Subject: Hand-pushed scanner for storage tank floors

We inspect the steel floors of emptied storage tanks. Corrosion on the underside can't be seen from inside. We need a walk-behind scanner that one operator pushes over the floor, and that finds thinned plate through paint or lining. We would take 40 a year. Detection limits will be agreed on test plates.

Each pass should cover at least 300 mm, but the machine may be no more than 380 mm wide at floor level. Walking speed is up to 4.5 m/min. The operator must see on the machine itself where a find lies across the track, to within 12 mm, so that he can chalk it. Distance along the track is logged in steps of 1 mm or finer. For thick linings and weld beads the underside must be adjustable to clear 10 mm. Switched off, the machine must not cling to the floor or collect scale.

It carries our 12.5 inch laptop (305 x 206 mm, 1.4 kg, USB-A on its side), with the screen readable while walking. The laptop's support must bear 30 N. The grip should be 950 to 1,200 mm above the floor and take 120 N downward, because people lean on it and use it to swing the machine round at the end of a run.

There is no mains supply in a tank. The machine runs on 12 V, draws 15 W at most, and lasts a 12 hour shift. It goes in through a 600 mm manhole and weighs no more than 28 kg ready to work, laptop included.

The tanks are certified gas-free, so no explosion protection is needed. They are dirty, though: rust dust, scale, and drips from the roof. Our own people must be able to set it up and service it with hand tools.

# The design

**What the brief comes down to**

The worst load on the running gear comes when the operator tips the machine to turn it. At the 28 kg limit, (275 + 120) / 2 gives about 200 N on each rear corner. At the grip, 120 N acts 464 mm behind the handle's pivot, which is 56 N m. The rest is a sensing problem in a narrow, low, dirty space.

**1. Sensing: an alternating field at 10 Hz**

Ultrasonics need couplant and a clean surface. A permanent-magnet yoke clings to the floor and gathers scale. I use a coil on an inverted U of steel, which lets go when switched off.

The frequency must be low. With a relative permeability of 500, the field's skin depth in steel is about 2.8 mm at 10 Hz and 0.9 mm at 100 Hz. At 4.5 m/min the head moves 7.5 mm per cycle, less than a pickup's 11 mm length.

**2. Yoke and coil**

- Two 6 mm mild steel poles stand 76 mm apart along the travel. Twelve 0.5 mm electrical steel sheets bridge them through the coil.
- 228 turns at 2.2 A peak give 500 ampere-turns. With 67 mH, the flux density in the 200 x 6 mm bridge is 0.067 x 2.2 / (228 x 0.0012) = 0.54 T, far from saturation.
- Cold, the coil needs 2.2 A x 4.6 ohm = 10 V. That leaves 2 V of the battery's 12 for leads, driver and warm copper.
- Carrier, wear cover and tie rod are phenolic laminate. A metal tie rod would close a shorted turn round the bridge through end plates and cover.

**3. Pickups and lamps**

64 pickups at 5.15 mm pitch span 324 mm, with 2 mm between neighbours. Half as many would leave 7 mm gaps for pits to slip through. Two in series make one of 32 channels, each with its own red light on top of the head. Lamps are at 10 mm pitch and channels at 10.3 mm, so at the ends a lamp is at most 10 mm from the find.

**4. A sealed head that is also the chassis**

Aluminium walls and top cover, with the laminate wear cover below, form a tube with four seams filled with sealant. An end plate shuts each end on a foam gasket, and the far one is the service door. Light pipes in a bar on the cover bring the lamps' light out without open holes. A membrane vent lets the warm head breathe.

**5. Wheels: four fixed twin pairs**

Castors would let the track wander, so the wheels are fixed and the operator tips the machine to turn. A post between two wheels takes the load on its own axis. If one wheel of a pair carries all 200 N, the 8 mm axle sees 200 x 14.5 / 50 = 58 MPa at the post's face.

**6. Setting the gap**

Each post slides in a block, moves 1 mm per turn and is then clamped. The gap runs from 2 to 12 mm. At the rear an M6 screw is turned from above. At the front the handle's fork is in the way, so an M16 x 1 nut carries the block. Its 22 mm hexagon stays above the tyres, within reach of an open spanner.

**7. Distance**

Counting a running wheel would fail whenever it lifts or slips. A separate 200 mm measuring wheel sits on a sprung arm, on the rear axle line. 600 pulses read fourfold give 200 / 2,400 = 0.083 mm. The arm reaches 10 mm below its drawn position, against the 8 mm that the frame can rise.

**8. Battery low and forward**

12 V and 17 Ah make 204 Wh. On the handle, half a metre up, the 5.1 kg battery would add about 12 N m to a joint that already holds 16. It therefore stands in a folded cradle ahead of the head, where a strap draws it onto a foam pad. The cradle's nose turns up at 30 degrees to ride over beads.

**9. Handle: friction holds, a stop carries, a pin locks**

- The 25 x 1.2 mm stainless tube swings between upright, for the manhole, and 27.5 degrees, for work.
- Disc springs press each flattened leg between laminate washers with 2,700 N. Four faces x 0.25 x 2,700 N x 8 mm = 22 N m, against an estimated 16.4 N m of weight at full lean. An unlocked handle therefore stays put down to a friction value of 0.19.
- A load on the grip goes to hard stops: (56 + 16) N m / 2 / 28 mm = 1,290 N on each 6 mm pin, or 33 MPa of shear where it enters the nearer side of the fork. Its bending governs: 1,290 x 3.3 x 8.7 / 12 / 21.2 = 146 MPa, against a yield over 1,000 for the hardened pin.
- The same load bends the tube to about 68 MPa, against a yield near 205.
- A sprung index pin then drops in unloaded.

**10. Laptop and electronics**

The tray holds the laptop with its hinge down, so the open screen faces up to the walking operator. 30 N at the ledge's edge bends its 3 mm sheet to 30 x 101.5 / 501 = 6 MPa, against a yield near 190. The electronics box sits on the operator's side of the handle, on rubber mounts. Its top seams are plain joints, which alone would let roof drips in. A hood of clear, soft PVC therefore covers them with switch and fuse holder, reaches 27 mm down all four sides and catches on two screw heads. The switch is worked through it, and it pulls off by hand for the fuse.

**Bought parts**

Wheels with 608 bearings, encoder, measuring wheel, pickups, battery, index plungers, disc springs, connectors, vent, light pipes, rubber mounts, the box's hood and fasteners.

**Cables**

- One 10 mm cable with a slack loop joins box and head, so the handle can swing.
- The battery's plus lead has a 5 A fuse. A 3 A fuse and the main switch follow in the box.
- A USB lead runs from the laptop down one leg to the box.

**Making 40 a year**

No piece justifies a die or mould.
- End plates, walls, tray, cradle and box: laser-cut aluminium sheet, folded where needed; the end plates' rebates are milled.
- Rails, blocks, encoder arm and bracket: milled 6061.
- Wheel posts, axles, height screws and pivot pins: turned stainless.
- Carrier and wear cover: routed laminate.
- Bobbin: nylon powder printing.
- Handle: bent tube with laser-cut bars and tongues welded on, the pivots reamed afterwards.

**Assembly and service**

1. Pot the pickups in the carrier, solder on the preamplifiers, and add the poles and the wound bridge.
2. Set wear cover and walls in sealant, then the top with lamps and rails.
3. Fit the near end plate and tie rod. Plug the leads into the head board through the far end and close it.
4. Add wheel units, deck, encoder and cradle.
5. Lower the handle into its forks halfway between its stops. Fit pins, springs and plungers.
6. Strap in the battery before connecting it. Add the laptop.

**Check against the brief**

| Target | Verdict |
|---|---|
| Swath 300 mm | Met: 324 mm |
| Width 380 mm at the floor | Met: 343 mm |
| Find shown within 12 mm | Accuracy met: 10 mm at the ends; the view past the electronics box to the middle lamps is to be tested, as an eye 1.6 m up must be about 450 mm behind the grip, and a tall operator's at 1.75 m about 540 mm; if that fails, the lamps must move back |
| Distance steps of 1 mm | Met: 0.083 mm |
| 4.5 m/min, detection | To be tested on plates |
| Clear 10 mm | Met with the gap set to 12 mm; the signal there is to be tested |
| No clinging when off | No clinging: met, as there are no permanent magnets; whether the steel's slight remanence holds scale is to be tested, and if it does, the driver must fade the current out before the main switch cuts its supply |
| Grip 950 to 1,200 mm | Met: about 1,080 mm |
| 120 N on grip, 30 N on tray | Stop pins, tube and tray: met by the sums above; the tongues' welds are to be tested |
| Laptop, screen readable while walking | Carried, on its own battery; reading it while walking is to be tested; the buyer must say whether that battery lasts 12 h, and if not, a spare one is needed |
| Turning with 120 N | Not met: it just balances by estimate, so anyone leaning harder tips it over backward. A heel behind the rear wheels must stop that once the front ones are clear; its reach and height, which must also suit weld beads and manhole, are to be worked out |
| 15 W, 12 h | Met by estimate: 0.65 A mean is 8 W; at a full 15 W a new battery gives about 13 h, an aged one less |
| 600 mm manhole | Met without the heel: handle upright and laptop off, it fits a circle of about 510 mm; with the heel, to be checked |
| 28 kg | Met by estimate: budget 23 kg, though the pieces may sum to 25; to be weighed |
| Dust and drips | The hood sheds drips past the box's top seams, switch and fuse holder: the top is at 348 mm and the hood's edge at 321, so it reaches 348 - 321 = 27 mm below them; the open laptop has no cover in the model and needs one, unless the buyer confirms that it is drip-proof; the rest is to be tested |
| Hand tools | Met for set-up, wheels, battery and box; the potted and soldered pickups are a workshop job, so a spare carrier, potted and with its boards, comes with the machine; its exchange with hand tools, cutting the wear cover free and sealing it again, is to be tried |

Weak spots, of which the first stays open:
- At the smallest gap the coil wants about 11.7 V, so a low battery weakens the field. The controller reads the coil current as its reference. Detection with a nearly empty battery is to be tried on the plates; if it fails, the coil must get fewer turns and more current.
- The keyboard faces forward on a steep slope and is poor for typing.
- The laptop's USB lead stands about 35 mm beyond the head on one side, so runs along a wall go on the other side.
- Raising the leaning handle takes 38 N at the grip.

The model below has no heel and no laptop cover yet. It isn't to be released without the heel, nor without the cover unless the buyer confirms that the laptop is drip-proof, nor before the view test has settled the lamps' place, the test with a nearly empty battery has settled the coil, and a carrier has been exchanged with hand tools.

design.py (build123d, millimetres) builds the pieces and their assembly, and ends with product, the parts list, where each made piece names the folder of its shop programs. Its other words: bodies: what moves as one, the first standing still; joins: how the copies of a body hold; joints: a tree, each at 0 in the pose drawn; after: joints that move first; holds_by: the pair that keeps a setting, or hand, or load; stops: copies that meet at the end of a range; couples: gears, screws, belts and cables; rolls: how it runs on the floor; springs: their two ends; cables: drawn only; order: each copy with the way it comes from, and how far; show: about six seconds of the product at work; along: threaded on before the wire is fixed; carries: the load of its use; yearly: how many are made in a year; spec: the ratings, loads, sizes and flows of such a product. Part 1 of 3:

FILE: design.py
"""Hand-pushed tank floor scanner: low-frequency electromagnetic head, four twin wheels, handle with electronics box and laptop."""

import math

from build123d import *


# ---- Threads and holes
PITCH = {3: 0.5, 4: 0.7, 5: 0.8, 6: 1.0, 8: 1.25}
CLEAR = {3: 3.4, 4: 4.5, 5: 5.5, 6: 6.6}
LOOSE = {3: 4, 4: 5, 6: 7}  # across bends and welds
SINK = {3: 6.8, 4: 9.0}  # countersinks for ISO 10642
CBORE = {4: 8.0, 5: 9.5}  # counterbores for ISO 4762
CLINCH_HOLE = {3: 4.2, 4: 5.4}  # self-clinching nuts and standoffs
SHORT_THREAD, LONG_THREAD, SIDE_THREAD, DEEP_THREAD, BRIDGE_THREAD = 9, 12, 8.5, 15.5, 7.5  # depths of blind threads
LEAD_IN = 0.5
CLIP_GROOVE, CLIP_SLOT = 6, 0.75  # DIN 6799 6
DOWEL_D, DOWEL_L, PIN_SEAT, PIN_SLIP = 3, 12, 2.98, 3.05  # ISO 2338, pressed into one piece and sliding into the other
SIDES = (-1, 1)
CORNERS = [(sx, sy) for sx in SIDES for sy in SIDES]

# ---- Head: the black housing
HEAD_L, HEAD_W, HEAD_TOP = 134, 343, 153
GAP, WEAR_T = 4, 3  # air under the wear cover, and the cover
END_T, WALL_T, COVER_T, POST = 6, 3, 3, 16
FOOT, WALL_TOP = GAP + WEAR_T, HEAD_TOP - COVER_T
INNER_W = HEAD_W - 2 * END_T
POST_X, POST_Y = HEAD_L / 2 - WALL_T - POST / 2, INNER_W / 2 - POST / 2
END_SCREW_Z, WALL_SCREW_Z = (66, 127), (28, 95)
TIE_D, TIE_Z = 10, 82
CARRIER_SCREW_X, CARRIER_SCREW_Z = 24, 15
END_SCREWS = [*((s * POST_X, z) for s in SIDES for z in END_SCREW_Z), *((s * CARRIER_SCREW_X, CARRIER_SCREW_Z) for s in SIDES), (0, TIE_Z)]
WALL_SCREWS = [(s * POST_Y, z) for s in SIDES for z in WALL_SCREW_Z]
POST_TOPS = [(sx * POST_X, sy * POST_Y) for sx, sy in CORNERS]
M8_AT, M8_HOLE, M8_FACE, M8_BACK, M8_REACH, M8_PLUG_L = (-62, 112), 10.2, 3, 15, 6.5, 43  # the encoder's socket and plug, M8 to IEC 61076-2-104

# ---- Head's seals: walls and covers make a tube with four sealed seams, and each end plate shuts it on a gasket; the far one is the door
SEAM_GAP = 1  # between wall and cover, filled with sealant
END_SIZE, END_Z = (HEAD_L - 0.5, HEAD_TOP - GAP - 0.75), (GAP + 0.5 + HEAD_TOP - 0.25) / 2  # free of cross bars and lamp bar, and above the wear cover's sole
END_GASKET_T, END_GASKET_W, END_REBATE = 3, 6, 2  # closed-cell foam, squeezed by a third when the plate's pad seats on posts and carrier
END_PAD_IN, END_PAD_R = END_GASKET_W + 0.5, 2
VENT_AT, VENT_HOLE = (30, 95), 12.2  # a membrane in the rear wall lets the warm head breathe, so that it draws no water in

# ---- Pickups and their carrier
PICKUPS, PICKUP_PITCH, PICKUP_D, PICKUP_L, PICKUP_LEADS = 64, 5.15, 3.2, 11, 15.24
PICKUP_Y = [(k - (PICKUPS - 1) / 2) * PICKUP_PITCH for k in range(PICKUPS)]
CARRIER_L, CARRIER_H, TROUGH_L, TROUGH_FLOOR = 76, 16, 34, 8
TUB_W, TUB_FLOOR, TUB_R, SLOT_L, SLOT_W, SLOT_FLOOR = 328.4, 5, 5.2, 17.6, 3.6, 1  # a closed tub for the potting, with a blind slot for each pickup
PICKUP_Z = FOOT + SLOT_FLOOR + PICKUP_D / 2
CARRIER_TOP, POTTING_COVER = FOOT + CARRIER_H, 2
BOARD_T, BOARD_HOLE, LEAD_D, PICKUP_HOLE = 1.6, 3.2, 0.6, 1
PREAMPS, PREAMP_L, PREAMP_W = 4, 72, 81.8
PER_PREAMP = PICKUPS // PREAMPS
PREAMP_Y = [(k - (PREAMPS - 1) / 2) * PER_PREAMP * PICKUP_PITCH for k in range(PREAMPS)]
PREAMP_COILS = [y - PREAMP_Y[0] for y in PICKUP_Y[:PER_PREAMP]]
PREAMP_SCREWS, PREAMP_PLUG = [(-31, 0), (31, 0)], (13.5, 0)
WEAR_SCREWS = [(sx * 28, sy * 85) for sx, sy in CORNERS]

# ---- Yoke and driver coil
POLE_T, POLE_W, POLE_H, POLE_FOOT_H, BRIDGE_W, BRIDGE_L = 6, 326, 93, 22, 200, 94
POLE_X, POLE_TOP = CARRIER_L / 2 + POLE_T / 2, FOOT + POLE_H
POLE_SCREW_Y, BRIDGE_SCREW_Y = (-140, 0, 140), (-85, 0, 85)
LAMINATIONS, LAMINATION_T = 12, 0.5
STACK = LAMINATIONS * LAMINATION_T
BRIDGE_SCREWS = [(s * POLE_X, y) for s in SIDES for y in BRIDGE_SCREW_Y]
BOBBIN_L, BOBBIN_WALL, BOBBIN_FLANGE, BOBBIN_PLAY, WINDING_DEPTH = 75, 2, 7, 0.6, 4.9
COIL_Z = POLE_TOP + (STACK - BOBBIN_PLAY) / 2  # the bobbin lies on the stack
COIL_WIRE, COIL_TURNS, COIL_OHMS, COIL_LIMIT = 1.12, 228, 1.75, 2.4  # four layers of IEC 60317 wire, 67 mH over a steel floor; the most amperes that the driver lets it take
WINDING_TOP = COIL_Z + (STACK + BOBBIN_PLAY) / 2 + BOBBIN_WALL + WINDING_DEPTH
CUT_OUT_SIZE, CUT_OUT_AT = (7, 20, 3.5), (22, 55)

# ---- Head board, which stands on two lugs of the bobbin with its plugs toward the far end plate
HEAD_BOARD_SIZE, HEAD_BOARD_Y, HEAD_BOARD_Z = (90, 38), 118, 112
LUG_T, LUG_L, LUG_Z, LUG_PILOT, LUG_PILOT_DEPTH = 7, 16, (100, 116), 2.3, 10
LUG_X = BOBBIN_L / 2 - BOBBIN_WALL + LUG_T / 2
HEAD_BOARD_SCREWS = [(s * LUG_X, 0) for s in SIDES]
HEAD_PLUGS = {"coil": (-27, 12), "winding": (-27, 1), "socket": (-5, 11), "encoder": (18, 11)}
WIRE_PADS, WIRE_HOLE = 5.4, 1.75  # the winding's ends are soldered in
HEAD_PREAMP_PLUGS = [(19 * (k - (PREAMPS - 1) / 2), -11) for k in range(PREAMPS)]

# ---- Lamp bar
LAMP_BAR_L, LAMP_BEVEL_L, LAMP_BEVEL_H = 25, 12, 7
LAMPS, LAMP_PITCH, LAMP_D = 32, 10, 5
LAMP_HOLE, PIPE_LEAD_IN, LAMP_WINDOW = 5.1, 0.3, 4  # a light pipe is glued into each hole of the bar, and stands on the cover over its window
LAMP_H, LAMP_RIM_D, LAMP_RIM_T, LAMP_LEADS, LEAD_HOLE = 8.6, 5.8, 1, 2.54, 0.9  # the usual 5 mm LED, seated on its board
LAMP_Y = [(k - (LAMPS - 1) / 2) * LAMP_PITCH for k in range(LAMPS)]
LAMP_BOARD_L, LAMP_BOARD_W, STANDOFF_H, LAMP_THREAD, LAMP_PLUG = 30, 322, 10, 7.5, (9, 58)
LAMP_SCREWS = [(-8.5, 0), *((sx * 8.5, sy * 130) for sx, sy in CORNERS)]  # the odd one lets the board go on one way only
LAMP_BOARD_TOP = WALL_TOP - STANDOFF_H

# ---- Scanner socket, circular plastic connector of shell size 23
SOCKET_AT, SOCKET_HOLE, SOCKET_FLANGE, SOCKET_FLANGE_T, SOCKET_BACK, PLUG_TOP = (40, 88), 35.5, 46, 3, 12, 68
SOCKET_SCREWS = [(sx * 18.25, sy * 18.25) for sx, sy in CORNERS]
GASKET_T, GASKET_GAP = 1, 0.8  # under the head's socket, squeezed by a fifth

# ---- Frame: cross bars, rails and wheel blocks
CROSS_T, CROSS_H, CROSS_BEVEL_X, CROSS_BEVEL_Y = 13, 30, 11, 11
CROSS_SCREW_Y = (-108, -45, 45, 108)
CROSS_SCREW_Z = HEAD_TOP - CROSS_H / 2
WHEEL_X, RAIL_Y, RAIL_W, RAIL_T, RAIL_SCREW_X = 119, 130, 25, 12, 75
RAIL_UNDER_X, RAIL_THREAD = 30, 8.1  # screw from under the cover
BLOCK_L, BLOCK_H, BLOCK_TOP, BLOCK_BEVEL_X, BLOCK_BEVEL_Z, BLOCK_SCREW_X = 50, 53, 141, 10, 16, 12
SEAT_T, RAIL_STEP, RAIL_FILLET, REAR_STEP, REAR_BEVEL = 15, 33, 5.2, 29, 3  # inside corners round for a 10 mm cutter
RAIL_LOW = HEAD_TOP - BLOCK_TOP
RAIL_HIGH, RAIL_END = RAIL_LOW + RAIL_T, WHEEL_X - LAMP_BAR_L / 2 - 0.2
FORK_H, FORK_BACK, FORK_NOSE, FORK_NOSE_R, LIP_L, LIP_H = 58, 51, -11, 8, 6.5, 25
FORK_W, FORK_R = 12, 5.2
FRONT_SCREW_SEAT, REAR_SCREW_SEAT, BLOCK_SCREW_SEAT = 49, 18.5, 10.5  # floors of the counterbores
BLOCK_PIN_X, BLOCK_PIN_IN, RAIL_PIN_X, RAIL_PIN_IN = 19.5, 7, (20, 58), 8  # dowels square each block to its rail, and each rail to the top cover

# ---- Wheels, bought with two 608 bearings in each
WHEEL_D, WHEEL_W, HUB_D, TREAD_EDGE = 76, 22, 62, 1.5
AXLE_Z = WHEEL_D / 2
BEARING_BORE, BEARING_D, BEARING_W, INNER_RING_D = 8, 22, 7, 12.5
HUB_GAP, SEAT_START, HUB_EYE, DISH_D, DISH_DEPTH = 10.5, 4, 15, 44, 1.5

# ---- Wheel posts, each clamped through a slot; a screw over each rear one and a nut on each front one carry the load
POST_BORE, POST_D, POST_H, POST_FOOT_D, POST_FOOT_H, POST_FLATS, POST_THREAD = 14, 13.94, 96, 20, 18, 14, 17.5
LOCK_Z, LOCK_SLOT, LOCK_WASHER_T, POST_UP, POST_DOWN = 102, 4.2, 0.8, 2, 8
COLLAR_D, COLLAR_T, SCREW_L, STEM_D, STEM_HOLE, STEM_H, HEX_AF, HEX_H = 13.5, 3, 18, 7.9, 8.1, 22, 6, 4.5
NUT_M, NUT_PITCH, NUT_D, NUT_H, NUT_EDGE, NUT_THREAD_Z = 16, 1, 19.5, 24, 0.3, (20, 39.5)  # the thread lies so far above the axle
NUT_AF, NUT_HEX_H = 22, 8  # the nut's hexagon stands above the tyres at every height, and takes an open spanner from the front or the side
GUIDE_D, GUIDE_SEAT, GUIDE_SLOT, GUIDE_Z = 4, 3.98, 4.05, 108  # a dowel in the post runs in a slot of the block, and keeps the axle square
FLATS_TOP = 12
SPACER_D, SPACER_BORE = 11.5, 8.1
SPACER_L = HUB_GAP + SEAT_START - POST_FLATS / 2
STACK_END = HUB_GAP + SEAT_START + 2 * BEARING_W
AXLE_D, AXLE_L, AXLE_THREAD, AXLE_EDGE = 7.98, 2 * STACK_END - 0.8, 12, 0.3

# ---- Rear deck and battery cradle
SHEET_T, SHEET_R = 3, 3
DECK_X, DECK_TOP, DECK_SKIRT = (85, 141), 146, 34
DECK_PLAY = 1.5  # the near skirt is screwed to its block; the far one stands off and floats on shoulder screws
DECK_W, DECK_Y = 2 * RAIL_Y - RAIL_W - DECK_PLAY, -DECK_PLAY / 2
SKIRT_HOLES = (CLEAR[4], CLEAR[5])
DECK_SCREW_X, DECK_SCREW_Z, DECK_THREAD = 16, 120, 9.5
BATTERY_L, BATTERY_W, BATTERY_H, BATTERY_X, TERMINAL_X, TERMINAL_Y, TERMINAL_H = 77, 181, 164, -120, 22, 64, 4
CRADLE_X, CRADLE_W, CRADLE_TOP, CRADLE_BAR, CRADLE_BAR_Z = (-172, -81), 190, 124, 12, (29, 118)
CRADLE_BAR_X = CRADLE_X[0] + CRADLE_BAR / 2
CRADLE_BACK_W, CRADLE_BACK_TOP = 170, 75
CRADLE_SCREWS = [(s * 60, z) for s in SIDES for z in (28, 63)]
NOSE_X, NOSE_ANGLE, NOSE_L = BATTERY_X - BATTERY_L / 2, 30, 13  # the floor turns up ahead of the battery, and rides over laps and weld beads
SIDE_CORNER_Z = (GAP + SHEET_T + SHEET_R + 0.5, 16)  # the sides' lower front corners are cut back with it
BATTERY_TOP = GAP + SHEET_T + BATTERY_H
RING_T, RING_WIRE_Z, RING_L, SPRING_WASHER_T = 0.75, 1.65, 17, 1.2

# ---- Battery's hold: the middle of the cradle's back is set forward as a backrest, and a strap round both draws the battery onto a foam pad
BATTERY_PAD_T, BATTERY_PAD_H, BATTERY_PAD_SQUEEZE = 3, 60, 0.75  # squeezed by a quarter; with the strap open the battery lifts out freely
BACKREST_X = BATTERY_X + BATTERY_L / 2 + BATTERY_PAD_T - BATTERY_PAD_SQUEEZE
BACKREST_W, BACKREST_HEAD_Z, BACKREST_R, BACKREST_SLIT, BACKREST_ROOT = 96, (78, 114), 3, 3, 24  # its stem stands between the cradle's screws, its head above them
JOGGLE_Z, JOGGLE_ANGLE, JOGGLE_STEP = 34, 30, -HEAD_L / 2 - SHEET_T - BACKREST_X
JOGGLE_RISE = JOGGLE_STEP / math.tan(math.radians(JOGGLE_ANGLE))
BATTERY_STRAP_Z, BATTERY_STRAP_Y = sum(BACKREST_HEAD_Z) / 2, 90  # the slots keep the strap down at the back, the upper bar over its buckle at the front
BUCKLE_L, BUCKLE_T, BUCKLE_Y, STRAP_TAIL = 12, 3, 60, 130

# ---- Encoder on its sprung arm, about the arm's pivot
ARM_PIVOT, MEASURING_D = (81, -28, 48), 63.66  # a wheel of 200 mm round
ENCODER_AT = (WHEEL_X - ARM_PIVOT[0], MEASURING_D / 2 - ARM_PIVOT[2])
ENCODER_D, ENCODER_L, PILOT_D, ENCODER_CIRCLE, ENCODER_SHAFT = 38, 35, 20, 30, 6  # the usual 38 mm flange
PILOT_HOLE_D = PILOT_D + 0.2
ENCODER_SCREWS = [(ENCODER_CIRCLE / 2 * math.cos(math.radians(a)), ENCODER_CIRCLE / 2 * math.sin(math.radians(a))) for a in (30, 150, 270)]
LAP, CHEEK_T, ARM_T, ARM_PLAY, ARM_EYE_R, ARM_RING_R, ARM_BORE = 6, 8, 5.8, 0.1, 8, 21, 5.05
ARM_BOSS_X, ARM_BOSS_Z = (17, 31), (4, 12)
STOP_R, STOP_HOLE, STOP_SHIFT = 13, 8.5, 4.5
STOP_SWING = 2 * math.degrees(math.asin((STOP_HOLE - DOWEL_D) / 4 / STOP_R))
STOP_HOLE_AT = (STOP_R * math.sin(math.radians(STOP_SHIFT)), -STOP_R * math.cos(math.radians(STOP_SHIFT)))
LEG_HALF, LEG_FOOT, LAP_TOP, LEG_TOP, OVERHANG_Z, BRACKET_X, BRACKET_R = 8, -19, 14, 52, 27, (4, 33), 5.2
BRACKET_TOP = DECK_TOP - SHEET_T - ARM_PIVOT[2]
SPRING_X, SPRING_D, SPRING_WIRE, SPRING_COILS, SPRING_FREE, SPRING_POCKET, SPRING_SEAT = 24, 8, 1, 11, 32, 8.6, 3
SPRING_L = OVERHANG_Z - ARM_BOSS_Z[1] + 2 * SPRING_SEAT
KNOB_X, BRACKET_PIN_X, BRACKET_PIN_DEPTH = 12, 27, 9
DECK_HOLES = [(ARM_PIVOT[0] + x - WHEEL_X, ARM_PIVOT[1] - DECK_Y, d) for x, d in ((KNOB_X, CLEAR[6]), (BRACKET_PIN_X, CLEAR[3]))]

# ---- Handle, about its pivot: x away from the laptop, z up the legs
PIVOT_X, PIVOT_Z, LEAN = -122, 188, 27.5
TUBE_D, TUBE_WALL, HANDLE_H, HANDLE_R, TOE, FLAT_L = 25, 1.2, 1005, 60, 16, 36
FLAT_T, FLAT_W, FLAT_BLEND = 2 * TUBE_WALL, math.pi * (TUBE_D - TUBE_WALL) / 2 + TUBE_WALL, 1.2 * TUBE_D
FORK_PIVOT = (PIVOT_X + WHEEL_X, PIVOT_Z - BLOCK_TOP)
FORK_FLOOR, FORK_MOUTH = (-BLOCK_L / 2 + LIP_L - 2, 37.5), (-BLOCK_L * 0.7, 0)  # the leg never meets the fork; behind it the slot runs on 12 mm for the tongue
BAR_L, BAR_W, BAR_T, BAR_Z, MOUNT_Y = 274, 28, 3, (350, 600, 750), 98
TRAY_W, TRAY_TOP, LEDGE_TOP, LEDGE_TIP, TRAY_R, LEDGE_R = 334, 768, 524, -114, 12, 20
TRAY_X = -TUBE_D / 2 - SHEET_T
STRAP_W, STRAP_T, STRAP_Z, STRAP_SLOT_W, STRAP_SLOT_L = 24, 1, (565, 738), 3, 30
TRAY_SPACER_AF = 13
MOUNT_D, MOUNT_H, MOUNT_STUD, MOUNT_THREAD = 25, 20, 18, 6

# ---- Handle's stops and locks: a notch in each leg's tongue ends on a hard pin just where one of its two holes faces the index plunger
CHEEK = (RAIL_W - FORK_W) / 2
REST_R, REST_ANGLE, REST_D, REST_L, REST_SEAT, REST_DEPTH = 28, 15, 6, 22, 5.98, 23  # the stop pin: from the pivot, and behind the plumb line
FORK_REST = (FORK_PIVOT[0] + REST_R * math.sin(math.radians(REST_ANGLE)), RAIL_W / 2, FORK_PIVOT[1] - REST_R * math.cos(math.radians(REST_ANGLE)))
NOTCH_R, NOTCH_FLANK, NOTCH_END = 3.1, 25, 36  # round seats cup the pin; halfway between its stops the handle lifts off it
CATCH_R, CATCH_D, CATCH_PULL = 32, 5.97, 5  # the lock lies level behind the pivot, so that its knob stands free above the battery
FORK_CATCH = (FORK_PIVOT[0] + CATCH_R, RAIL_W / 2, FORK_PIVOT[1])
PLUNGER_M, PLUNGER_PITCH, PLUNGER_THREAD, PLUNGER_AF, PLUNGER_HEX, PLUNGER_KNOB_D, PLUNGER_KNOB_H = 12, 1.5, 13, 14, 6, 25, 18
TONGUE_T, TONGUE_HOLE = 3, 6.4  # 0.2 of play all round: the stop carries the handle, and the sprung pin drops in unloaded
TONGUE_HOLES = [(CATCH_R * math.cos(math.radians(a)), CATCH_R * math.sin(math.radians(a))) for a in (0, LEAN)]
TONGUE_CORNERS = [(-13, 13, 3), (-13, -13, 6), (0, -31, 2), (5, -30.5), (10, -26), (20, -24), (31, -18.5, 5), (38.5, 0, 12), (32.5, 22, 6)]

# ---- Handle's pivots: a keyed plate presses each leg between two friction washers with 2700 N
# Four faces x 0.25 x 2700 N x 8 mm hold 22 N m against 16.4 N m of weight at full lean; the nuts are set so that 22 N at the grip moves the upright handle
PIN_D, PIN_BORE, PIN_HEAD_D, PIN_HEAD_T, PIN_KEY, PIN_KEY_DEPTH = 7.98, 8, 11, 2, 4, 3
PIN_SHANK, PIN_L = 30, 42.5
WASHER_D, WASHER_BORE, WASHER_T = 24, 8.2, (FORK_W - FLAT_T) / 2 - TONGUE_T
PRESSURE_T, PRESSURE_BORE, PRESSURE_TAIL, PRESSURE_SLOT = 2.5, 8.3, (14, 30), 6.2  # its forked tail stands on the stop pin, so that no torque reaches the nut
SLEEVE_D, SLEEVE_BORE, SLEEVE_L = 11.97, 12, 8
DISC_D, DISC_BORE, DISC_T, DISC_FREE, DISC_SQUEEZE, DISCS = 16, 8.2, 0.9, 1.25, 0.25, 3  # DIN 2093 A 16, 900 N each; two opposed packs of three
DISC_H = DISC_FREE - DISC_SQUEEZE
WASHER_Z, PACK_H = (CHEEK, (RAIL_W + FLAT_T) / 2), DISC_H + (DISCS - 1) * DISC_T
PRESSURE_Z = WASHER_Z[1] + WASHER_T
SLEEVE_Z = PRESSURE_Z + PRESSURE_T
PACKS_Z = SLEEVE_Z + SLEEVE_L + PACK_H

# ---- Electronics box, about the middle of its lower front edge
BOX_D, BOX_W, BOX_L, BOX_Z, BOX_T, BOX_R = 90, 254, 348, 294, 2, 2
BOX_X, BOX_RELIEF = TUBE_D / 2 + BAR_T + MOUNT_H, BOX_T + BOX_R + 0.5
BASE_W, RETURN_W, RETURN_L = BOX_W - 2 * BOX_T - 1.2, 245, (32, 20)
COVER_NOTCH, COVER_LIP, COVER_LIP_Z, LIP_SLIT = 30, 20, (RETURN_L[0] + 1, BOX_L - RETURN_L[1] - 1), 2
COVER_EARS = ((0, COVER_LIP_Z[0] - LIP_SLIT), (COVER_LIP_Z[1] + LIP_SLIT, BOX_L))  # beyond the lips the sides run on to the front, and close the corners
BOX_SCREWS = [(s * 112, 38) for s in SIDES]  # where a straight driver passes leg and bar
BACK_SCREWS = [(s * 112, 334) for s in SIDES]  # through the cover's back
PANEL_FLANGE, PANEL_SCREWS = 24, [(y, 13) for y in (-78, 0, 78)]
BOX_MOUNTS = [(s * MOUNT_Y, z - BOX_Z) for s in SIDES for z in BAR_Z[:2]]
PANEL_X, MAIN_Y, POWER_Y, DATA_Y, ROUND_HOLE, ROUND_BACK, ROUND_PLUG_L = 45, 52, -20, -58, 16.2, 14, 78
SWITCH_Y, SWITCH_HOLE, PILOT_Y, PILOT_HOLE, PILOT_BACK, FUSE_Y, FUSE_HOLE = 70, (13, 19.2), 35, 8.2, 18, 0, 12.2
HOOD_T, HOOD_PLAY, HOOD_FOOT, HOOD_ROOF, HOOD_EYE = 1, 0.2, 321, BOX_L + 13, 6.4  # its foot lies above the upper mounts and below the cover's slits, its roof above the fuse holder; the back screws' heads catch in its eyes
PROCESSOR_SIZE, PROCESSOR_AT, DRIVER_SIZE, DRIVER_AT, BOARD_MARGIN = (110, 80), (-42, 131), (90, 60), (0, 235), 4.5
PROCESSOR_SCREWS, DRIVER_SCREWS = ([(sx * (w / 2 - BOARD_MARGIN), sy * (h / 2 - BOARD_MARGIN)) for sx, sy in CORNERS] for w, h in (PROCESSOR_SIZE, DRIVER_SIZE))
BOX_STANDOFFS = [(at[0] + y, at[1] + z) for at, screws in ((PROCESSOR_AT, PROCESSOR_SCREWS), (DRIVER_AT, DRIVER_SCREWS)) for y, z in screws]
PROCESSOR_PLUGS = {"scanner": (25, -32), "data": (-40, -32), "driver": (0, 33)}
DRIVER_PLUGS = {"supply": (-25, 22), "pilot": (15, 23), "coil": (37, 0), "processor": (0, -23)}

# ---- Laptop, about its hinge
HINGE_X, HINGE_Z, LID_OPEN, HINGE_Y, HINGE_W = -41.5, 547, 103, 113, 18
LAPTOP_W, LAPTOP_Z, DECK_FACE, UNDERSIDE, LID_T, LID_L = 305, (-5, 197), 5.5, 22.5, 7, 203
SCREEN_W, SCREEN_H, SCREEN_Z, KEY_PITCH, KEY_GAP, KEY_H, KEYS_Z = 277, 156, 105, 18.5, 3, 1.8, 45.5
KEY_ROWS = ([1] * 13 + [2], [1.5] + [1] * 12 + [1.5], [1.75] + [1] * 11 + [2.25], [2.25] + [1] * 10 + [2.75], [1, 1.25, 1, 1, 5, 1, 1, 1])
STICK_Z, USB_Z, USB_X, SIDE_PORTS = 146, 72, 13.5, ((100, 17, 8), (124, 8, 5))
PALM_REST_Z, SEAM_W, LID_LIP = 151, 1, 4
STRAP_Y = LAPTOP_W / 2 + STRAP_T / 2

X, Y, Z = Vector(1, 0, 0), Vector(0, 1, 0), Vector(0, 0, 1)
UP, DOWN = (Align.CENTER, Align.CENTER, Align.MIN), (Align.CENTER, Align.CENTER, Align.MAX)


# ---- Features
def on(point, way):
    """A place at the point with its z along way."""
    return Location(Plane(point, z_dir=way))


def upright(point, way):
    """A place for a standing plate: its z along way, its y up."""
    return Location(Plane(point, x_dir=Z.cross(way), z_dir=way))


def holes(points, way, d, depth):
    with Locations(*[on(p, way) for p in points]):
        Cylinder(d / 2, depth, align=UP, mode=Mode.SUBTRACT)


def tapped(points, way, m, depth):
    """Blind threads, drilled three pitches deeper."""
    holes(points, way, m, depth)
    holes(points, way, m - PITCH[m], depth + 3 * PITCH[m])


def countersunk(points, way, m, depth):
    holes(points, way, CLEAR[m], depth)
    with Locations(*[on(p, way) for p in points]):
        Cone(SINK[m] / 2, CLEAR[m] / 2, (SINK[m] - CLEAR[m]) / 2, align=UP, mode=Mode.SUBTRACT)


def circles(points, d):
    with Locations(*points):
        Circle(d / 2, mode=Mode.SUBTRACT)


def trim(x, y, z, mode=Mode.SUBTRACT):
    """A block between the limits x, y and z."""
    with Locations((sum(x) / 2, sum(y) / 2, sum(z) / 2)):
        Box(abs(x[1] - x[0]), abs(y[1] - y[0]), abs(z[1] - z[0]), mode=mode)


def outline(corners):
    """A face through corners (x, y) or (x, y, radius)."""
    with BuildSketch() as sketch:
        with BuildLine():
            Polyline(*[c[:2] for c in corners], close=True)
        make_face()
        for x, y, radius in (c for c in corners if len(c) == 3):
            fillet(sketch.vertices().sort_by_distance((x, y, 0))[0], radius)
    return sketch.sketch


def folded(outer, t, r):
    """The section of a sheet whose outside runs anticlockwise through its bends."""
    runs = [(Vector(*b) - Vector(*a)).normalized() for a, b in zip(outer, outer[1:])]
    inward = [Z.cross(run) * t for run in runs]
    shifts = [inward[0], *((a + b) / (1 + a.dot(b) / t**2) for a, b in zip(inward, inward[1:])), inward[-1]]
    inner = [(x + s.X, y + s.Y) for (x, y), s in zip(outer, shifts)]
    return outline([outer[0], *((*p, r + t) for p in outer[1:-1]), outer[-1], inner[-1], *((*p, r) for p in inner[-2:0:-1]), inner[0]])


def turned(corners):
    """Revolves corners (radius, z) about z."""
    revolve(Plane.XZ * outline(corners), Axis.Z)


def key_socket(z, af, depth):
    with BuildSketch(Plane.XY.offset(z)) as hexagon:
        RegularPolygon(af / 2, 6, major_radius=False)
    extrude(hexagon.sketch, amount=depth, dir=-Z, mode=Mode.SUBTRACT)


# ---- Head
def end_outline(inset=0, radius=0.5):
    with BuildSketch() as end:
        with Locations((0, END_Z)):
            RectangleRounded(*(size - 2 * inset for size in END_SIZE), radius)
    return end.sketch


def make_end_plate():
    with BuildPart() as plate:
        extrude(Pos(0, 0, END_REBATE) * end_outline(), amount=END_T - END_REBATE)
        extrude(end_outline(END_PAD_IN, END_PAD_R), amount=END_REBATE)
        countersunk([(x, y, END_T) for x, y in END_SCREWS], -Z, 4, END_T)
    return plate.part


def make_end_gasket():
    """As cut, of self-adhesive EPDM foam."""
    with BuildPart() as gasket:
        with BuildSketch():
            add(end_outline())
            add(end_outline(END_GASKET_W, END_PAD_R), mode=Mode.SUBTRACT)
        extrude(amount=END_GASKET_T)
    return gasket.part


def make_seam_sealant():
    with BuildPart() as bead:
        Box(WALL_T, INNER_W, SEAM_GAP, align=UP)
    return bead.part


def wall(*openings):
    with BuildPart() as plate:
        with BuildSketch():
            with Locations((0, (FOOT + WALL_TOP) / 2)):
                Rectangle(INNER_W, WALL_TOP - FOOT - 2 * SEAM_GAP)
            circles(WALL_SCREWS + [(y, CROSS_SCREW_Z) for y in CROSS_SCREW_Y], CLEAR[4])
            for points, d in openings:
                circles(points, d)
        extrude(amount=WALL_T)
    return plate.part


def make_front_wall():
    return wall((CRADLE_SCREWS, CLINCH_HOLE[4]))


def make_rear_wall():
    return wall(([M8_AT], M8_HOLE), ([VENT_AT], VENT_HOLE))


RAIL_PINS = [(sx * x, sy * RAIL_Y) for sx, sy in CORNERS for x in RAIL_PIN_X]


def top_cover_blank():
    with BuildPart() as cover:
        with BuildSketch():
            Rectangle(HEAD_L, INNER_W)
            circles(POST_TOPS + [(sx * RAIL_UNDER_X, sy * RAIL_Y) for sx, sy in CORNERS], CLEAR[4])
            circles([(0, y) for y in LAMP_Y], LAMP_WINDOW)
            circles(LAMP_SCREWS, CLEAR[3])
            with Locations(SOCKET_AT):
                Circle(SOCKET_HOLE / 2, mode=Mode.SUBTRACT)
                circles(SOCKET_SCREWS, CLINCH_HOLE[3])
        extrude(amount=COVER_T)
    return cover.part


def make_top_cover():
    with BuildPart() as cover:
        add(top_cover_blank())
        holes([(x, y, 0) for x, y in RAIL_PINS], Z, PIN_SLIP, COVER_T)
    return cover.part


def make_corner_post():
    with BuildPart() as post:
        Box(POST, POST, WALL_TOP - FOOT, align=UP)
        holes([(0, -POST / 2, z - FOOT) for z in END_SCREW_Z], Y, 4, POST)
        holes([(-POST / 2, 0, z - FOOT) for z in WALL_SCREW_Z], X, 4, POST)
        tapped([(0, 0, WALL_TOP - FOOT)], -Z, 4, SHORT_THREAD)
        tapped([(0, 0, 0)], Z, 3, SHORT_THREAD)
    return post.part


def make_tie_rod():
    with BuildPart() as rod:
        Cylinder(TIE_D / 2, INNER_W)
        for s in SIDES:
            tapped([(0, 0, s * INNER_W / 2)], -s * Z, 4, LONG_THREAD)
    return rod.part


def tub_outline():
    with BuildSketch() as tub:
        RectangleRounded(TROUGH_L, TUB_W, TUB_R)
    return tub.sketch


def pickup_slots():
    with BuildSketch(Plane.XY.offset(SLOT_FLOOR)) as slots:
        with Locations(*[(0, y) for y in PICKUP_Y]):
            SlotOverall(SLOT_L, SLOT_W)
    return slots.sketch


def make_pickup_carrier():
    with BuildPart() as carrier:
        Box(CARRIER_L, INNER_W, CARRIER_H, align=UP)
        trim((-TROUGH_L / 2, TROUGH_L / 2), (-INNER_W, INNER_W), (TROUGH_FLOOR, CARRIER_H))
        extrude(Pos(0, 0, TUB_FLOOR) * tub_outline(), amount=TROUGH_FLOOR - TUB_FLOOR, mode=Mode.SUBTRACT)
        extrude(pickup_slots(), amount=TUB_FLOOR - SLOT_FLOOR, mode=Mode.SUBTRACT)
        holes([(x, y, 0) for x, y in carrier_screws()], Z, 3, CARRIER_H)
        for s in SIDES:
            tapped([(sx * CARRIER_SCREW_X, s * INNER_W / 2, CARRIER_SCREW_Z - FOOT) for sx in SIDES], -s * Y, 4, LONG_THREAD)
            tapped([(s * CARRIER_L / 2, y, CARRIER_SCREW_Z - FOOT) for y in POLE_SCREW_Y], -s * X, 4, DEEP_THREAD)
    return carrier.part


def carrier_screws():
    return [(x, middle + y) for middle in PREAMP_Y for x, y in PREAMP_SCREWS] + WEAR_SCREWS


def make_wear_cover():
    with BuildPart() as cover:
        Box(HEAD_L, INNER_W, WEAR_T, align=UP)
        countersunk([(x, y, 0) for x, y in POST_TOPS + WEAR_SCREWS], Z, 3, WEAR_T)
    return cover.part


def pole_outline(stock=0):
    half = [(POLE_W / 2, -stock), (POLE_W / 2, POLE_FOOT_H), (BRIDGE_W / 2, POLE_H + stock)]
    return outline(half + [(-x, y) for x, y in reversed(half)])


def make_pole_plate():
    with BuildPart() as pole:
        extrude(pole_outline(), amount=POLE_T, dir=Z)
        holes([(y, CARRIER_SCREW_Z - FOOT, 0) for y in POLE_SCREW_Y], Z, CLEAR[4], POLE_T)
        tapped([(y, POLE_H, POLE_T / 2) for y in BRIDGE_SCREW_Y], -Y, 3, BRIDGE_THREAD)
    return pole.part


def make_lamination():
    with BuildPart() as sheet:
        with BuildSketch():
            Rectangle(BRIDGE_L, BRIDGE_W)
            circles(BRIDGE_SCREWS, CLEAR[3])
        extrude(amount=LAMINATION_T)
    return sheet.part


def coil_section(out):
    """The section round the stack, so far out from the bobbin's window."""
    return RectangleRounded(BRIDGE_W + BOBBIN_PLAY + 2 * out, STACK + BOBBIN_PLAY + 2 * out, out)


def make_bobbin():
    with BuildPart() as bobbin:
        with BuildSketch():
            coil_section(BOBBIN_WALL)
        extrude(amount=BOBBIN_L / 2, both=True)
        with BuildSketch(Plane.XY.offset(-BOBBIN_L / 2), Plane.XY.offset(BOBBIN_L / 2 - BOBBIN_WALL)):
            coil_section(BOBBIN_WALL + BOBBIN_FLANGE)
        extrude(amount=BOBBIN_WALL)
        Box(BRIDGE_W + BOBBIN_PLAY, STACK + BOBBIN_PLAY, BOBBIN_L, mode=Mode.SUBTRACT)
        for s in SIDES:
            trim((HEAD_BOARD_Y - LUG_L, HEAD_BOARD_Y), [z - COIL_Z for z in LUG_Z], (s * LUG_X - LUG_T / 2, s * LUG_X + LUG_T / 2), Mode.ADD)
        holes([(HEAD_BOARD_Y, HEAD_BOARD_Z - COIL_Z, s * LUG_X) for s in SIDES], -X, LUG_PILOT, LUG_PILOT_DEPTH)
    return bobbin.part


def make_winding():
    with BuildPart() as winding:
        with BuildSketch():
            coil_section(BOBBIN_WALL + WINDING_DEPTH)
            RectangleRounded(BRIDGE_W + BOBBIN_PLAY + 2 * BOBBIN_WALL, STACK + BOBBIN_PLAY + 2 * BOBBIN_WALL, BOBBIN_WALL, mode=Mode.SUBTRACT)
        extrude(amount=BOBBIN_L / 2 - BOBBIN_WALL, both=True)
    return winding.part


def make_cut_out():
    with BuildPart() as switch:
        Box(*CUT_OUT_SIZE, align=UP)
        fillet(switch.edges().filter_by(Axis.Y), 1)
    return switch.part


def make_pickup_coil():
    with BuildPart() as coil:
        Cylinder(PICKUP_D / 2, PICKUP_L, rotation=(0, 90, 0))
        Cylinder(1, PICKUP_LEADS + 1.4, rotation=(0, 90, 0))  # the ferrite core
        with Locations(*[(s * PICKUP_LEADS / 2, 0, 0) for s in SIDES]):
            Cylinder(LEAD_D / 2, CARRIER_TOP + BOARD_T + 1 - PICKUP_Z, align=UP)
    return coil.part


def make_potting():
    """Fills the carrier's slots round the pickups, so that they can't stir in the field."""
    coil = make_pickup_coil()
    with BuildPart() as potting:
        extrude(pickup_slots(), amount=TUB_FLOOR - SLOT_FLOOR)
        extrude(Pos(0, 0, TUB_FLOOR) * tub_outline(), amount=POTTING_COVER)
        with Locations(*[(0, y, PICKUP_Z - FOOT) for y in PICKUP_Y]):
            add(coil, mode=Mode.SUBTRACT)
    return potting.part


def board(size, screws, leads=(), lead_hole=LEAD_HOLE):
    with BuildPart() as bare:
        with BuildSketch():
            Rectangle(*size)
            circles(screws, BOARD_HOLE)
            if leads:
                circles(leads, lead_hole)
        extrude(amount=BOARD_T)
    return bare.part


def make_preamplifier_board():
    return board((PREAMP_L, PREAMP_W), PREAMP_SCREWS, [(s * PICKUP_LEADS / 2, y) for s in SIDES for y in PREAMP_COILS], PICKUP_HOLE)


def make_head_board():
    x, y = HEAD_PLUGS["winding"]
    return board(HEAD_BOARD_SIZE, HEAD_BOARD_SCREWS, [(x + s * WIRE_PADS / 2, y) for s in SIDES], WIRE_HOLE)


def make_lamp_board():
    return board((LAMP_BOARD_L, LAMP_BOARD_W), LAMP_SCREWS, [(s * LAMP_LEADS / 2, y) for s in SIDES for y in LAMP_Y])


def make_processor_board():
    return board(PROCESSOR_SIZE, PROCESSOR_SCREWS)


def make_driver_board():
    return board(DRIVER_SIZE, DRIVER_SCREWS)


def lamp_bar_outline():
    half = [(HEAD_W / 2, 0), (HEAD_W / 2, RAIL_T - LAMP_BEVEL_H), (HEAD_W / 2 - LAMP_BEVEL_L, RAIL_T)]
    return outline(half + [(-x, y) for x, y in reversed(half)])


def make_lamp_bar():
    with BuildPart() as bar:
        extrude(Plane.YZ * lamp_bar_outline(), amount=LAMP_BAR_L / 2, both=True)
        holes([(0, y, 0) for y in LAMP_Y], Z, LAMP_HOLE, RAIL_T)
        chamfer(bar.edges().filter_by(GeomType.CIRCLE).group_by(Axis.Z)[-1], PIPE_LEAD_IN)
        tapped([(x, y, 0) for x, y in LAMP_SCREWS], Z, 3, LAMP_THREAD)
    return bar.part


def make_lamp():
    with BuildPart() as lamp:
        turned([(0, 0), (LAMP_RIM_D / 2, 0), (LAMP_RIM_D / 2, LAMP_RIM_T), (LAMP_D / 2, LAMP_RIM_T), (LAMP_D / 2, LAMP_H, 2.4), (0, LAMP_H)])
        with Locations(*[(s * LAMP_LEADS / 2, 0, 0) for s in SIDES]):
            Box(0.5, 0.5, 4, align=DOWN)
    return lamp.part


def make_light_pipe():
    with BuildPart() as pipe:
        Cylinder(LAMP_D / 2, RAIL_T, align=UP)
    return pipe.part


# ---- Frame
def cross_bar_outline():
    half = [(0, HEAD_W / 2), (CROSS_T - CROSS_BEVEL_X, HEAD_W / 2), (CROSS_T, HEAD_W / 2 - CROSS_BEVEL_Y)]
    return outline(half + [(x, -y) for x, y in reversed(half)])


def make_cross_bar():
    with BuildPart() as bar:
        extrude(cross_bar_outline(), amount=CROSS_H, dir=-Z)
        tapped([(RAIL_SCREW_X - HEAD_L / 2, s * RAIL_Y, 0) for s in SIDES], -Z, 5, DEEP_THREAD)
        tapped([(0, y, -CROSS_H / 2) for y in CROSS_SCREW_Y], X, 4, SIDE_THREAD)
    return bar.part


def rail_outline(top):
    """A rail from the side, about its wheel post, with x toward the head."""
    return outline([(-BLOCK_L / 2, 0), (RAIL_STEP, 0), (RAIL_STEP, RAIL_LOW, RAIL_FILLET), (RAIL_END, RAIL_LOW), (RAIL_END, RAIL_HIGH), *top])


def front_rail_outline():
    return rail_outline([(FORK_BACK, RAIL_HIGH, RAIL_FILLET), (FORK_BACK, FORK_H), (FORK_NOSE, FORK_H, FORK_NOSE_R), (-BLOCK_L / 2 + LIP_L, LIP_H, RAIL_FILLET), (-BLOCK_L / 2, LIP_H)])


def rear_rail_outline():
    return rail_outline([(REAR_STEP, RAIL_HIGH), (REAR_STEP, SEAT_T, RAIL_FILLET), (-BLOCK_L / 2 + REAR_BEVEL, SEAT_T), (-BLOCK_L / 2, SEAT_T - REAR_BEVEL)])


def rail_holes(screw_seat):
    block_screws, rail_screw = [s * BLOCK_SCREW_X for s in SIDES], WHEEL_X - RAIL_SCREW_X
    holes([(x, 0, 0) for x in block_screws], Z, CLEAR[4], SEAT_T)
    holes([(x, 0, BLOCK_SCREW_SEAT) for x in block_screws], Z, CBORE[4], SEAT_T - BLOCK_SCREW_SEAT)
    holes([(rail_screw, 0, 0)], Z, CLEAR[5], FORK_H)
    holes([(rail_screw, 0, screw_seat)], Z, CBORE[5], FORK_H)
    tapped([(WHEEL_X - RAIL_UNDER_X, 0, RAIL_LOW)], Z, 4, RAIL_THREAD)
    holes([(s * BLOCK_PIN_X, 0, 0) for s in SIDES], Z, PIN_SLIP, DOWEL_L - BLOCK_PIN_IN + 1)
    holes([(WHEEL_X - x, 0, RAIL_LOW) for x in RAIL_PIN_X], Z, PIN_SEAT, RAIL_PIN_IN + 0.5)


def fork_pocket(start, end):
    return outline([(start, -FORK_W / 2, FORK_R), (end, -FORK_W / 2, FORK_R), (end, FORK_W / 2, FORK_R), (start, FORK_W / 2, FORK_R)])


def make_front_rail():
    with BuildPart() as rail:
        extrude(Plane.XZ * front_rail_outline(), amount=RAIL_W / 2, both=True)
        extrude(Pos(0, 0, SEAT_T) * fork_pocket(*FORK_FLOOR), amount=FORK_H, dir=Z, mode=Mode.SUBTRACT)
        extrude(Pos(0, 0, LIP_H) * fork_pocket(*FORK_MOUTH), amount=FORK_H, dir=Z, mode=Mode.SUBTRACT)
        holes([(FORK_PIVOT[0], -RAIL_W / 2, FORK_PIVOT[1])], Y, PIN_BORE, RAIL_W)
        holes([(FORK_PIVOT[0], RAIL_W / 2, FORK_PIVOT[1])], -Y, SLEEVE_BORE, CHEEK)
        holes([FORK_REST], -Y, REST_SEAT, REST_DEPTH)
        holes([FORK_CATCH], -Y, PLUNGER_M, CHEEK + 2 * PLUNGER_PITCH)
        rail_holes(FRONT_SCREW_SEAT)
    return rail.part


def make_rear_rail():
    with BuildPart() as rail:
        extrude(Plane.XZ * rear_rail_outline(), amount=RAIL_W / 2, both=True)
        holes([(0, 0, 0)], Z, STEM_HOLE, SEAT_T)
        rail_holes(REAR_SCREW_SEAT)
    return rail.part


def block_outline():
    half = [(BLOCK_L / 2 - BLOCK_BEVEL_X, -BLOCK_H), (BLOCK_L / 2, BLOCK_BEVEL_Z - BLOCK_H), (BLOCK_L / 2, 0)]
    return outline(half + [(-x, y) for x, y in reversed(half)])


def lock_slot():
    with BuildSketch() as slot:
        SlotCenterPoint((0, LOCK_Z - BLOCK_TOP + (POST_UP - POST_DOWN) / 2), (0, LOCK_Z - BLOCK_TOP + POST_UP - (LOCK_SLOT - 4) / 2), LOCK_SLOT)
    return slot.sketch


def guide_slot():
    """Open at the block's foot."""
    top = GUIDE_Z - BLOCK_TOP + POST_UP + 1
    with BuildSketch() as slot:
        SlotCenterPoint((0, (top - BLOCK_H - 1) / 2), (0, top), GUIDE_SLOT)
    return slot.sketch


def make_wheel_block():
    with BuildPart() as block:
        extrude(Plane.XZ * block_outline(), amount=RAIL_W / 2, both=True)
        holes([(0, 0, 0)], -Z, POST_BORE, BLOCK_H)
        extrude(Plane.XZ * lock_slot(), amount=RAIL_W / 2, dir=-Y, mode=Mode.SUBTRACT)
        extrude(Plane.XZ * guide_slot(), amount=RAIL_W / 2, dir=Y, mode=Mode.SUBTRACT)
        tapped([(s * BLOCK_SCREW_X, 0, 0) for s in SIDES], -Z, 4, LONG_THREAD)
        holes([(s * BLOCK_PIN_X, 0, 0) for s in SIDES], -Z, PIN_SEAT, BLOCK_PIN_IN + 0.5)
        tapped([(s * DECK_SCREW_X, RAIL_W / 2, DECK_SCREW_Z - BLOCK_TOP) for s in SIDES], -Y, 4, DECK_THREAD)
    return block.part


POST_PROFILE = [(POST_FOOT_D / 2 - LEAD_IN, -POST_FOOT_H / 2), (POST_FOOT_D / 2, LEAD_IN - POST_FOOT_H / 2), (POST_FOOT_D / 2, POST_FOOT_H / 2),
                (NUT_M / 2, (POST_FOOT_H + POST_FOOT_D - NUT_M) / 2), (NUT_M / 2, NUT_THREAD_Z[1] - (NUT_M - POST_D) / 2), (POST_D / 2, NUT_THREAD_Z[1]),
                (POST_D / 2, POST_H - LEAD_IN), (POST_D / 2 - LEAD_IN, POST_H)]


def make_wheel_post():
    with BuildPart() as post:
        turned([(0, -POST_FOOT_H / 2), *POST_PROFILE, (0, POST_H)])
        for s in SIDES:
            trim((-POST_FOOT_D, POST_FOOT_D), (s * POST_FLATS / 2, s * POST_FOOT_D), (-POST_FOOT_H, FLATS_TOP))
        holes([(0, -POST_FLATS / 2, 0)], Y, BEARING_BORE, POST_FLATS)
        holes([(0, -POST_FLATS / 2, LOCK_Z - AXLE_Z)], Y, 4, POST_FLATS)
        holes([(0, -0.5, GUIDE_Z - AXLE_Z)], Y, GUIDE_SEAT, POST_D)
        tapped([(0, 0, POST_H)], -Z, 6, POST_THREAD)
    return post.part


def nut_hexagon():
    with BuildSketch() as section:
        RegularPolygon(NUT_AF / 2, 6, major_radius=False)
    return section.sketch


def make_height_nut():
    """A hexagon under the block, on a round neck that reaches down between the twin wheels."""
    with BuildPart() as nut:
        Cylinder(NUT_D / 2, NUT_H, align=DOWN)
        chamfer(nut.edges().group_by(Axis.Z)[0], NUT_EDGE)
        extrude(nut_hexagon(), amount=NUT_HEX_H, dir=-Z)
        Cylinder(NUT_M / 2, NUT_H, align=DOWN, mode=Mode.SUBTRACT)
    return nut.part

NECK_D, NECK_L, THREAD_LEAD, STEM_GROOVE_Z = 4.6, 2, 0.7, SEAT_T + 0.15


def screw_hexagon():
    with BuildSketch() as section:
        RegularPolygon(HEX_AF / 2, 6, major_radius=False)
    return section.sketch


def make_height_screw():
    with BuildPart() as screw:
        tip = -COLLAR_T - SCREW_L
        turned([(0, tip), (3 - THREAD_LEAD, tip), (3, tip + THREAD_LEAD), (3, -COLLAR_T - NECK_L), (NECK_D / 2, -COLLAR_T - NECK_L), (NECK_D / 2, -COLLAR_T), (COLLAR_D / 2, -COLLAR_T), (COLLAR_D / 2, 0),
                (STEM_D / 2, 0), (STEM_D / 2, STEM_GROOVE_Z), (CLIP_GROOVE / 2, STEM_GROOVE_Z), (CLIP_GROOVE / 2, STEM_GROOVE_Z + CLIP_SLOT), (STEM_D / 2, STEM_GROOVE_Z + CLIP_SLOT),
                (STEM_D / 2, STEM_H - HEX_H), (0, STEM_H - HEX_H)])
        extrude(Plane.XY.offset(STEM_H - HEX_H) * screw_hexagon(), amount=HEX_H)
    return screw.part


def make_axle():
    with BuildPart() as axle:
        Cylinder(AXLE_D / 2, AXLE_L)
        chamfer(axle.edges().filter_by(GeomType.CIRCLE), AXLE_EDGE)
        for s in SIDES:
            tapped([(0, 0, s * AXLE_L / 2)], -s * Z, 5, AXLE_THREAD)
    return axle.part


def sleeve(d, bore, length):
    with BuildPart() as tube:
        Cylinder(d / 2, length, align=UP)
        Cylinder(bore / 2, length, align=UP, mode=Mode.SUBTRACT)
    return tube.part


def make_wheel_spacer():
    return sleeve(SPACER_D, SPACER_BORE, SPACER_L)


def make_hub():
    """With its bearings' outer rings and seals."""
    with BuildPart() as hub:
        seal, end = INNER_RING_D / 2 + 0.25, SEAT_START + 2 * BEARING_W
        turned([(BEARING_D / 2, 0), (HUB_D / 2, 0), (HUB_D / 2, WHEEL_W), (DISH_D / 2, WHEEL_W), (DISH_D / 2 - DISH_DEPTH, WHEEL_W - DISH_DEPTH), (HUB_EYE / 2, WHEEL_W - DISH_DEPTH),
                (HUB_EYE / 2, end), (seal, end), (seal, SEAT_START), (BEARING_D / 2, SEAT_START)])
    return hub.part


def make_tread():
    with BuildPart() as tread:
        Cylinder(WHEEL_D / 2, WHEEL_W, align=UP)
        chamfer(tread.edges().filter_by(GeomType.CIRCLE), TREAD_EDGE)
        Cylinder(HUB_D / 2, WHEEL_W, align=UP, mode=Mode.SUBTRACT)
    return tread.part


def make_rear_deck():
    with BuildPart() as deck:
        section = folded([(DECK_W / 2, -DECK_SKIRT), (DECK_W / 2, 0), (-DECK_W / 2, 0), (-DECK_W / 2, -DECK_SKIRT)], SHEET_T, SHEET_R)
        extrude(Plane.YZ.offset(DECK_X[0] - WHEEL_X) * section, amount=DECK_X[1] - DECK_X[0], dir=X)
        for sy, d in zip(SIDES, SKIRT_HOLES):
            holes([(sx * DECK_SCREW_X, sy * DECK_W / 2, DECK_SCREW_Z - DECK_TOP) for sx in SIDES], -sy * Y, d, SHEET_T)
        for x, y, d in DECK_HOLES:
            holes([(x, y, 0)], -Z, d, SHEET_T)
    return deck.part


def backrest_section():
    back, rest, top = -HEAD_L / 2, BACKREST_X + SHEET_T, BACKREST_HEAD_Z[0]
    low, high, mitre = JOGGLE_Z, JOGGLE_Z + JOGGLE_RISE, SHEET_T * math.tan(math.radians(JOGGLE_ANGLE / 2))
    return outline([(back, BACKREST_ROOT), (back, low, SHEET_R + SHEET_T), (rest, high, SHEET_R), (rest, top),
                    (BACKREST_X, top), (BACKREST_X, high - mitre, SHEET_R + SHEET_T), (back - SHEET_T, low - mitre, SHEET_R), (back - SHEET_T, BACKREST_ROOT)])


def backrest_head():
    low, high = BACKREST_HEAD_Z
    half = [(BACKREST_W / 2, low - BACKREST_R), (BACKREST_W / 2, low, BACKREST_R / 2), (CRADLE_W / 2, low, BACKREST_R), (CRADLE_W / 2, high, BACKREST_R)]
    with BuildSketch() as face:
        add(outline(half + [(-y, *rest) for y, *rest in reversed(half)]))
        with Locations(*[(s * BATTERY_STRAP_Y, BATTERY_STRAP_Z) for s in SIDES]):
            SlotOverall(STRAP_W + STRAP_SLOT_W, STRAP_SLOT_W, rotation=90, mode=Mode.SUBTRACT)
    return face.sketch


def make_cradle():
    with BuildPart() as cradle:
        sides = folded([(-CRADLE_W / 2, CRADLE_TOP), (-CRADLE_W / 2, GAP), (CRADLE_W / 2, GAP), (CRADLE_W / 2, CRADLE_TOP)], SHEET_T, SHEET_R)
        extrude(Plane.YZ.offset(CRADLE_X[0]) * sides, amount=CRADLE_X[1] - CRADLE_X[0], dir=X)
        corner = outline([(CRADLE_X[0], GAP), (NOSE_X, GAP), (NOSE_X, SIDE_CORNER_Z[0]), (CRADLE_X[0], SIDE_CORNER_Z[1])])
        extrude(Plane.XZ * corner, amount=CRADLE_W / 2, both=True, mode=Mode.SUBTRACT)
        angle = math.radians(NOSE_ANGLE)
        setback = (SHEET_R + SHEET_T) * math.tan(angle / 2)
        tip = (NOSE_X - setback - (setback + NOSE_L) * math.cos(angle), GAP + (setback + NOSE_L) * math.sin(angle))
        nose_and_back = folded([tip, (NOSE_X - setback, GAP), (-HEAD_L / 2, GAP), (-HEAD_L / 2, CRADLE_BACK_TOP)], SHEET_T, SHEET_R)
        extrude(Plane.XZ * nose_and_back, amount=CRADLE_BACK_W / 2, both=True)
        trim((BACKREST_X, -HEAD_L / 2), [s * (BACKREST_W / 2 + BACKREST_SLIT) for s in SIDES], (BACKREST_ROOT, CRADLE_BACK_TOP))
        holes([(-HEAD_L / 2, s * (BACKREST_W + BACKREST_SLIT) / 2, BACKREST_ROOT) for s in SIDES], -X, BACKREST_SLIT, SHEET_T)
        extrude(Plane.XZ * backrest_section(), amount=BACKREST_W / 2, both=True)
        extrude(Plane.YZ.offset(BACKREST_X) * backrest_head(), amount=SHEET_T, dir=X)
        holes([(CRADLE_BAR_X, -CRADLE_W / 2, z) for z in CRADLE_BAR_Z], Y, CLEAR[4], CRADLE_W)
        holes([(-HEAD_L / 2, y, z) for y, z in CRADLE_SCREWS], -X, LOOSE[4], SHEET_T)
    return cradle.part


def make_cradle_bar():
    with BuildPart() as bar:
        Box(CRADLE_BAR, CRADLE_BAR, CRADLE_W - 2 * SHEET_T)
        for s in SIDES:
            tapped([(0, 0, s * (CRADLE_W / 2 - SHEET_T))], -s * Z, 4, SHORT_THREAD)
    return bar.part


# ---- Encoder
def bracket_outline():
    return outline([(-LEG_HALF, LEG_FOOT, 4), (LEG_HALF, LEG_FOOT, 4), (LEG_HALF, OVERHANG_Z, BRACKET_R), (BRACKET_X[1], OVERHANG_Z), (BRACKET_X[1], BRACKET_TOP), (BRACKET_X[0], BRACKET_TOP),
                    (BRACKET_X[0], LEG_TOP + LEG_HALF + BRACKET_X[0], BRACKET_R), (-LEG_HALF, LEG_TOP)])


def make_encoder_bracket():
    with BuildPart() as bracket:
        extrude(Plane.XZ.offset(CHEEK_T) * bracket_outline(), amount=CHEEK_T + LAP, dir=Y)
        trim((-LEG_HALF, LEG_HALF), (0, LAP), (LEG_FOOT, LAP_TOP))
        holes([(0, 0, 0)], -Y, 4, CHEEK_T)
        holes([(0, 0, -STOP_R)], -Y, PIN_SEAT, CHEEK_T)
        holes([(SPRING_X, 0, OVERHANG_Z)], Z, SPRING_POCKET, SPRING_SEAT)
        tapped([(KNOB_X, 0, BRACKET_TOP)], -Z, 6, DEEP_THREAD)
        holes([(BRACKET_PIN_X, 0, BRACKET_TOP)], -Z, PIN_SEAT, BRACKET_PIN_DEPTH + 1)
    return bracket.part


def arm_outline():
    top, ring = ARM_BOSS_Z[1], ARM_RING_R
    x, z = ENCODER_AT
    return outline([(-ARM_EYE_R, ARM_EYE_R, 6), (-ARM_EYE_R, -STOP_R - ARM_EYE_R, 6), (x - ring / 2, z - ring, 12), (x + ring, z - ring, 16), (x + ring, z + ring, 16), (ARM_BOSS_X[1], top), (ARM_BOSS_X[0], top)])


def make_encoder_arm():
    with BuildPart() as arm:
        extrude(Plane.XZ.offset(-ARM_PLAY) * arm_outline(), amount=ARM_T, dir=Y)
        trim(ARM_BOSS_X, (-LAP, ARM_PLAY), ARM_BOSS_Z, Mode.ADD)  # the spring's seat
        holes([(0, ARM_PLAY, 0)], Y, ARM_BORE, ARM_T)
        holes([(STOP_HOLE_AT[0], ARM_PLAY, STOP_HOLE_AT[1])], Y, STOP_HOLE, ARM_T)
        holes([(ENCODER_AT[0], ARM_PLAY, ENCODER_AT[1])], Y, PILOT_HOLE_D, ARM_T)
        holes([(ENCODER_AT[0] + x, ARM_PLAY, ENCODER_AT[1] + z) for x, z in ENCODER_SCREWS], Y, CLEAR[3], ARM_T)
        holes([(SPRING_X, 0, ARM_BOSS_Z[1])], -Z, SPRING_POCKET, SPRING_SEAT)
    return arm.part


def make_arm_spring():
    return sleeve(SPRING_D, SPRING_D - 2 * SPRING_WIRE, SPRING_L)


def make_encoder():
    with BuildPart() as encoder:
        Cylinder(ENCODER_D / 2, ENCODER_L, align=DOWN)
        chamfer(encoder.edges().group_by(Axis.Z)[0], 1)
        Cylinder(PILOT_D / 2, 5, align=UP)
        holes([(0, 0, 5)], -Z, ENCODER_SHAFT + 0.04, 25)
        holes([(x, y, 0) for x, y in ENCODER_SCREWS], -Z, 3, 7)
    return encoder.part


def make_encoder_shaft():
    with BuildPart() as shaft:
        Cylinder(ENCODER_SHAFT / 2, 40)
        trim((-3, 3), (2.5, 3), (7, 20))  # the flat for the set screw
    return shaft.part


def make_measuring_wheel():
    with BuildPart() as wheel:
        r, bore = MEASURING_D / 2, ENCODER_SHAFT / 2
        turned([(bore, 7), (7, 7), (7, 17), (r - 5, 17), (r - 5, 14), (r, 14, 1), (r, 26, 1), (r - 5, 26), (r - 5, 21), (bore, 21)])
        holes([(0, 0, 10.5)], Y, 3, 8)
    return wheel.part


def make_knob():
    with BuildPart() as knob:
        turned([(0, -16), (2.4, -16), (3, -15.4), (3, 0), (8, 0), (8, 8), (20, 10), (20, 22, 3), (0, 22)])
        with PolarLocations(23.5, 8):
            Cylinder(5.5, 22, align=UP, mode=Mode.SUBTRACT)
    return knob.part
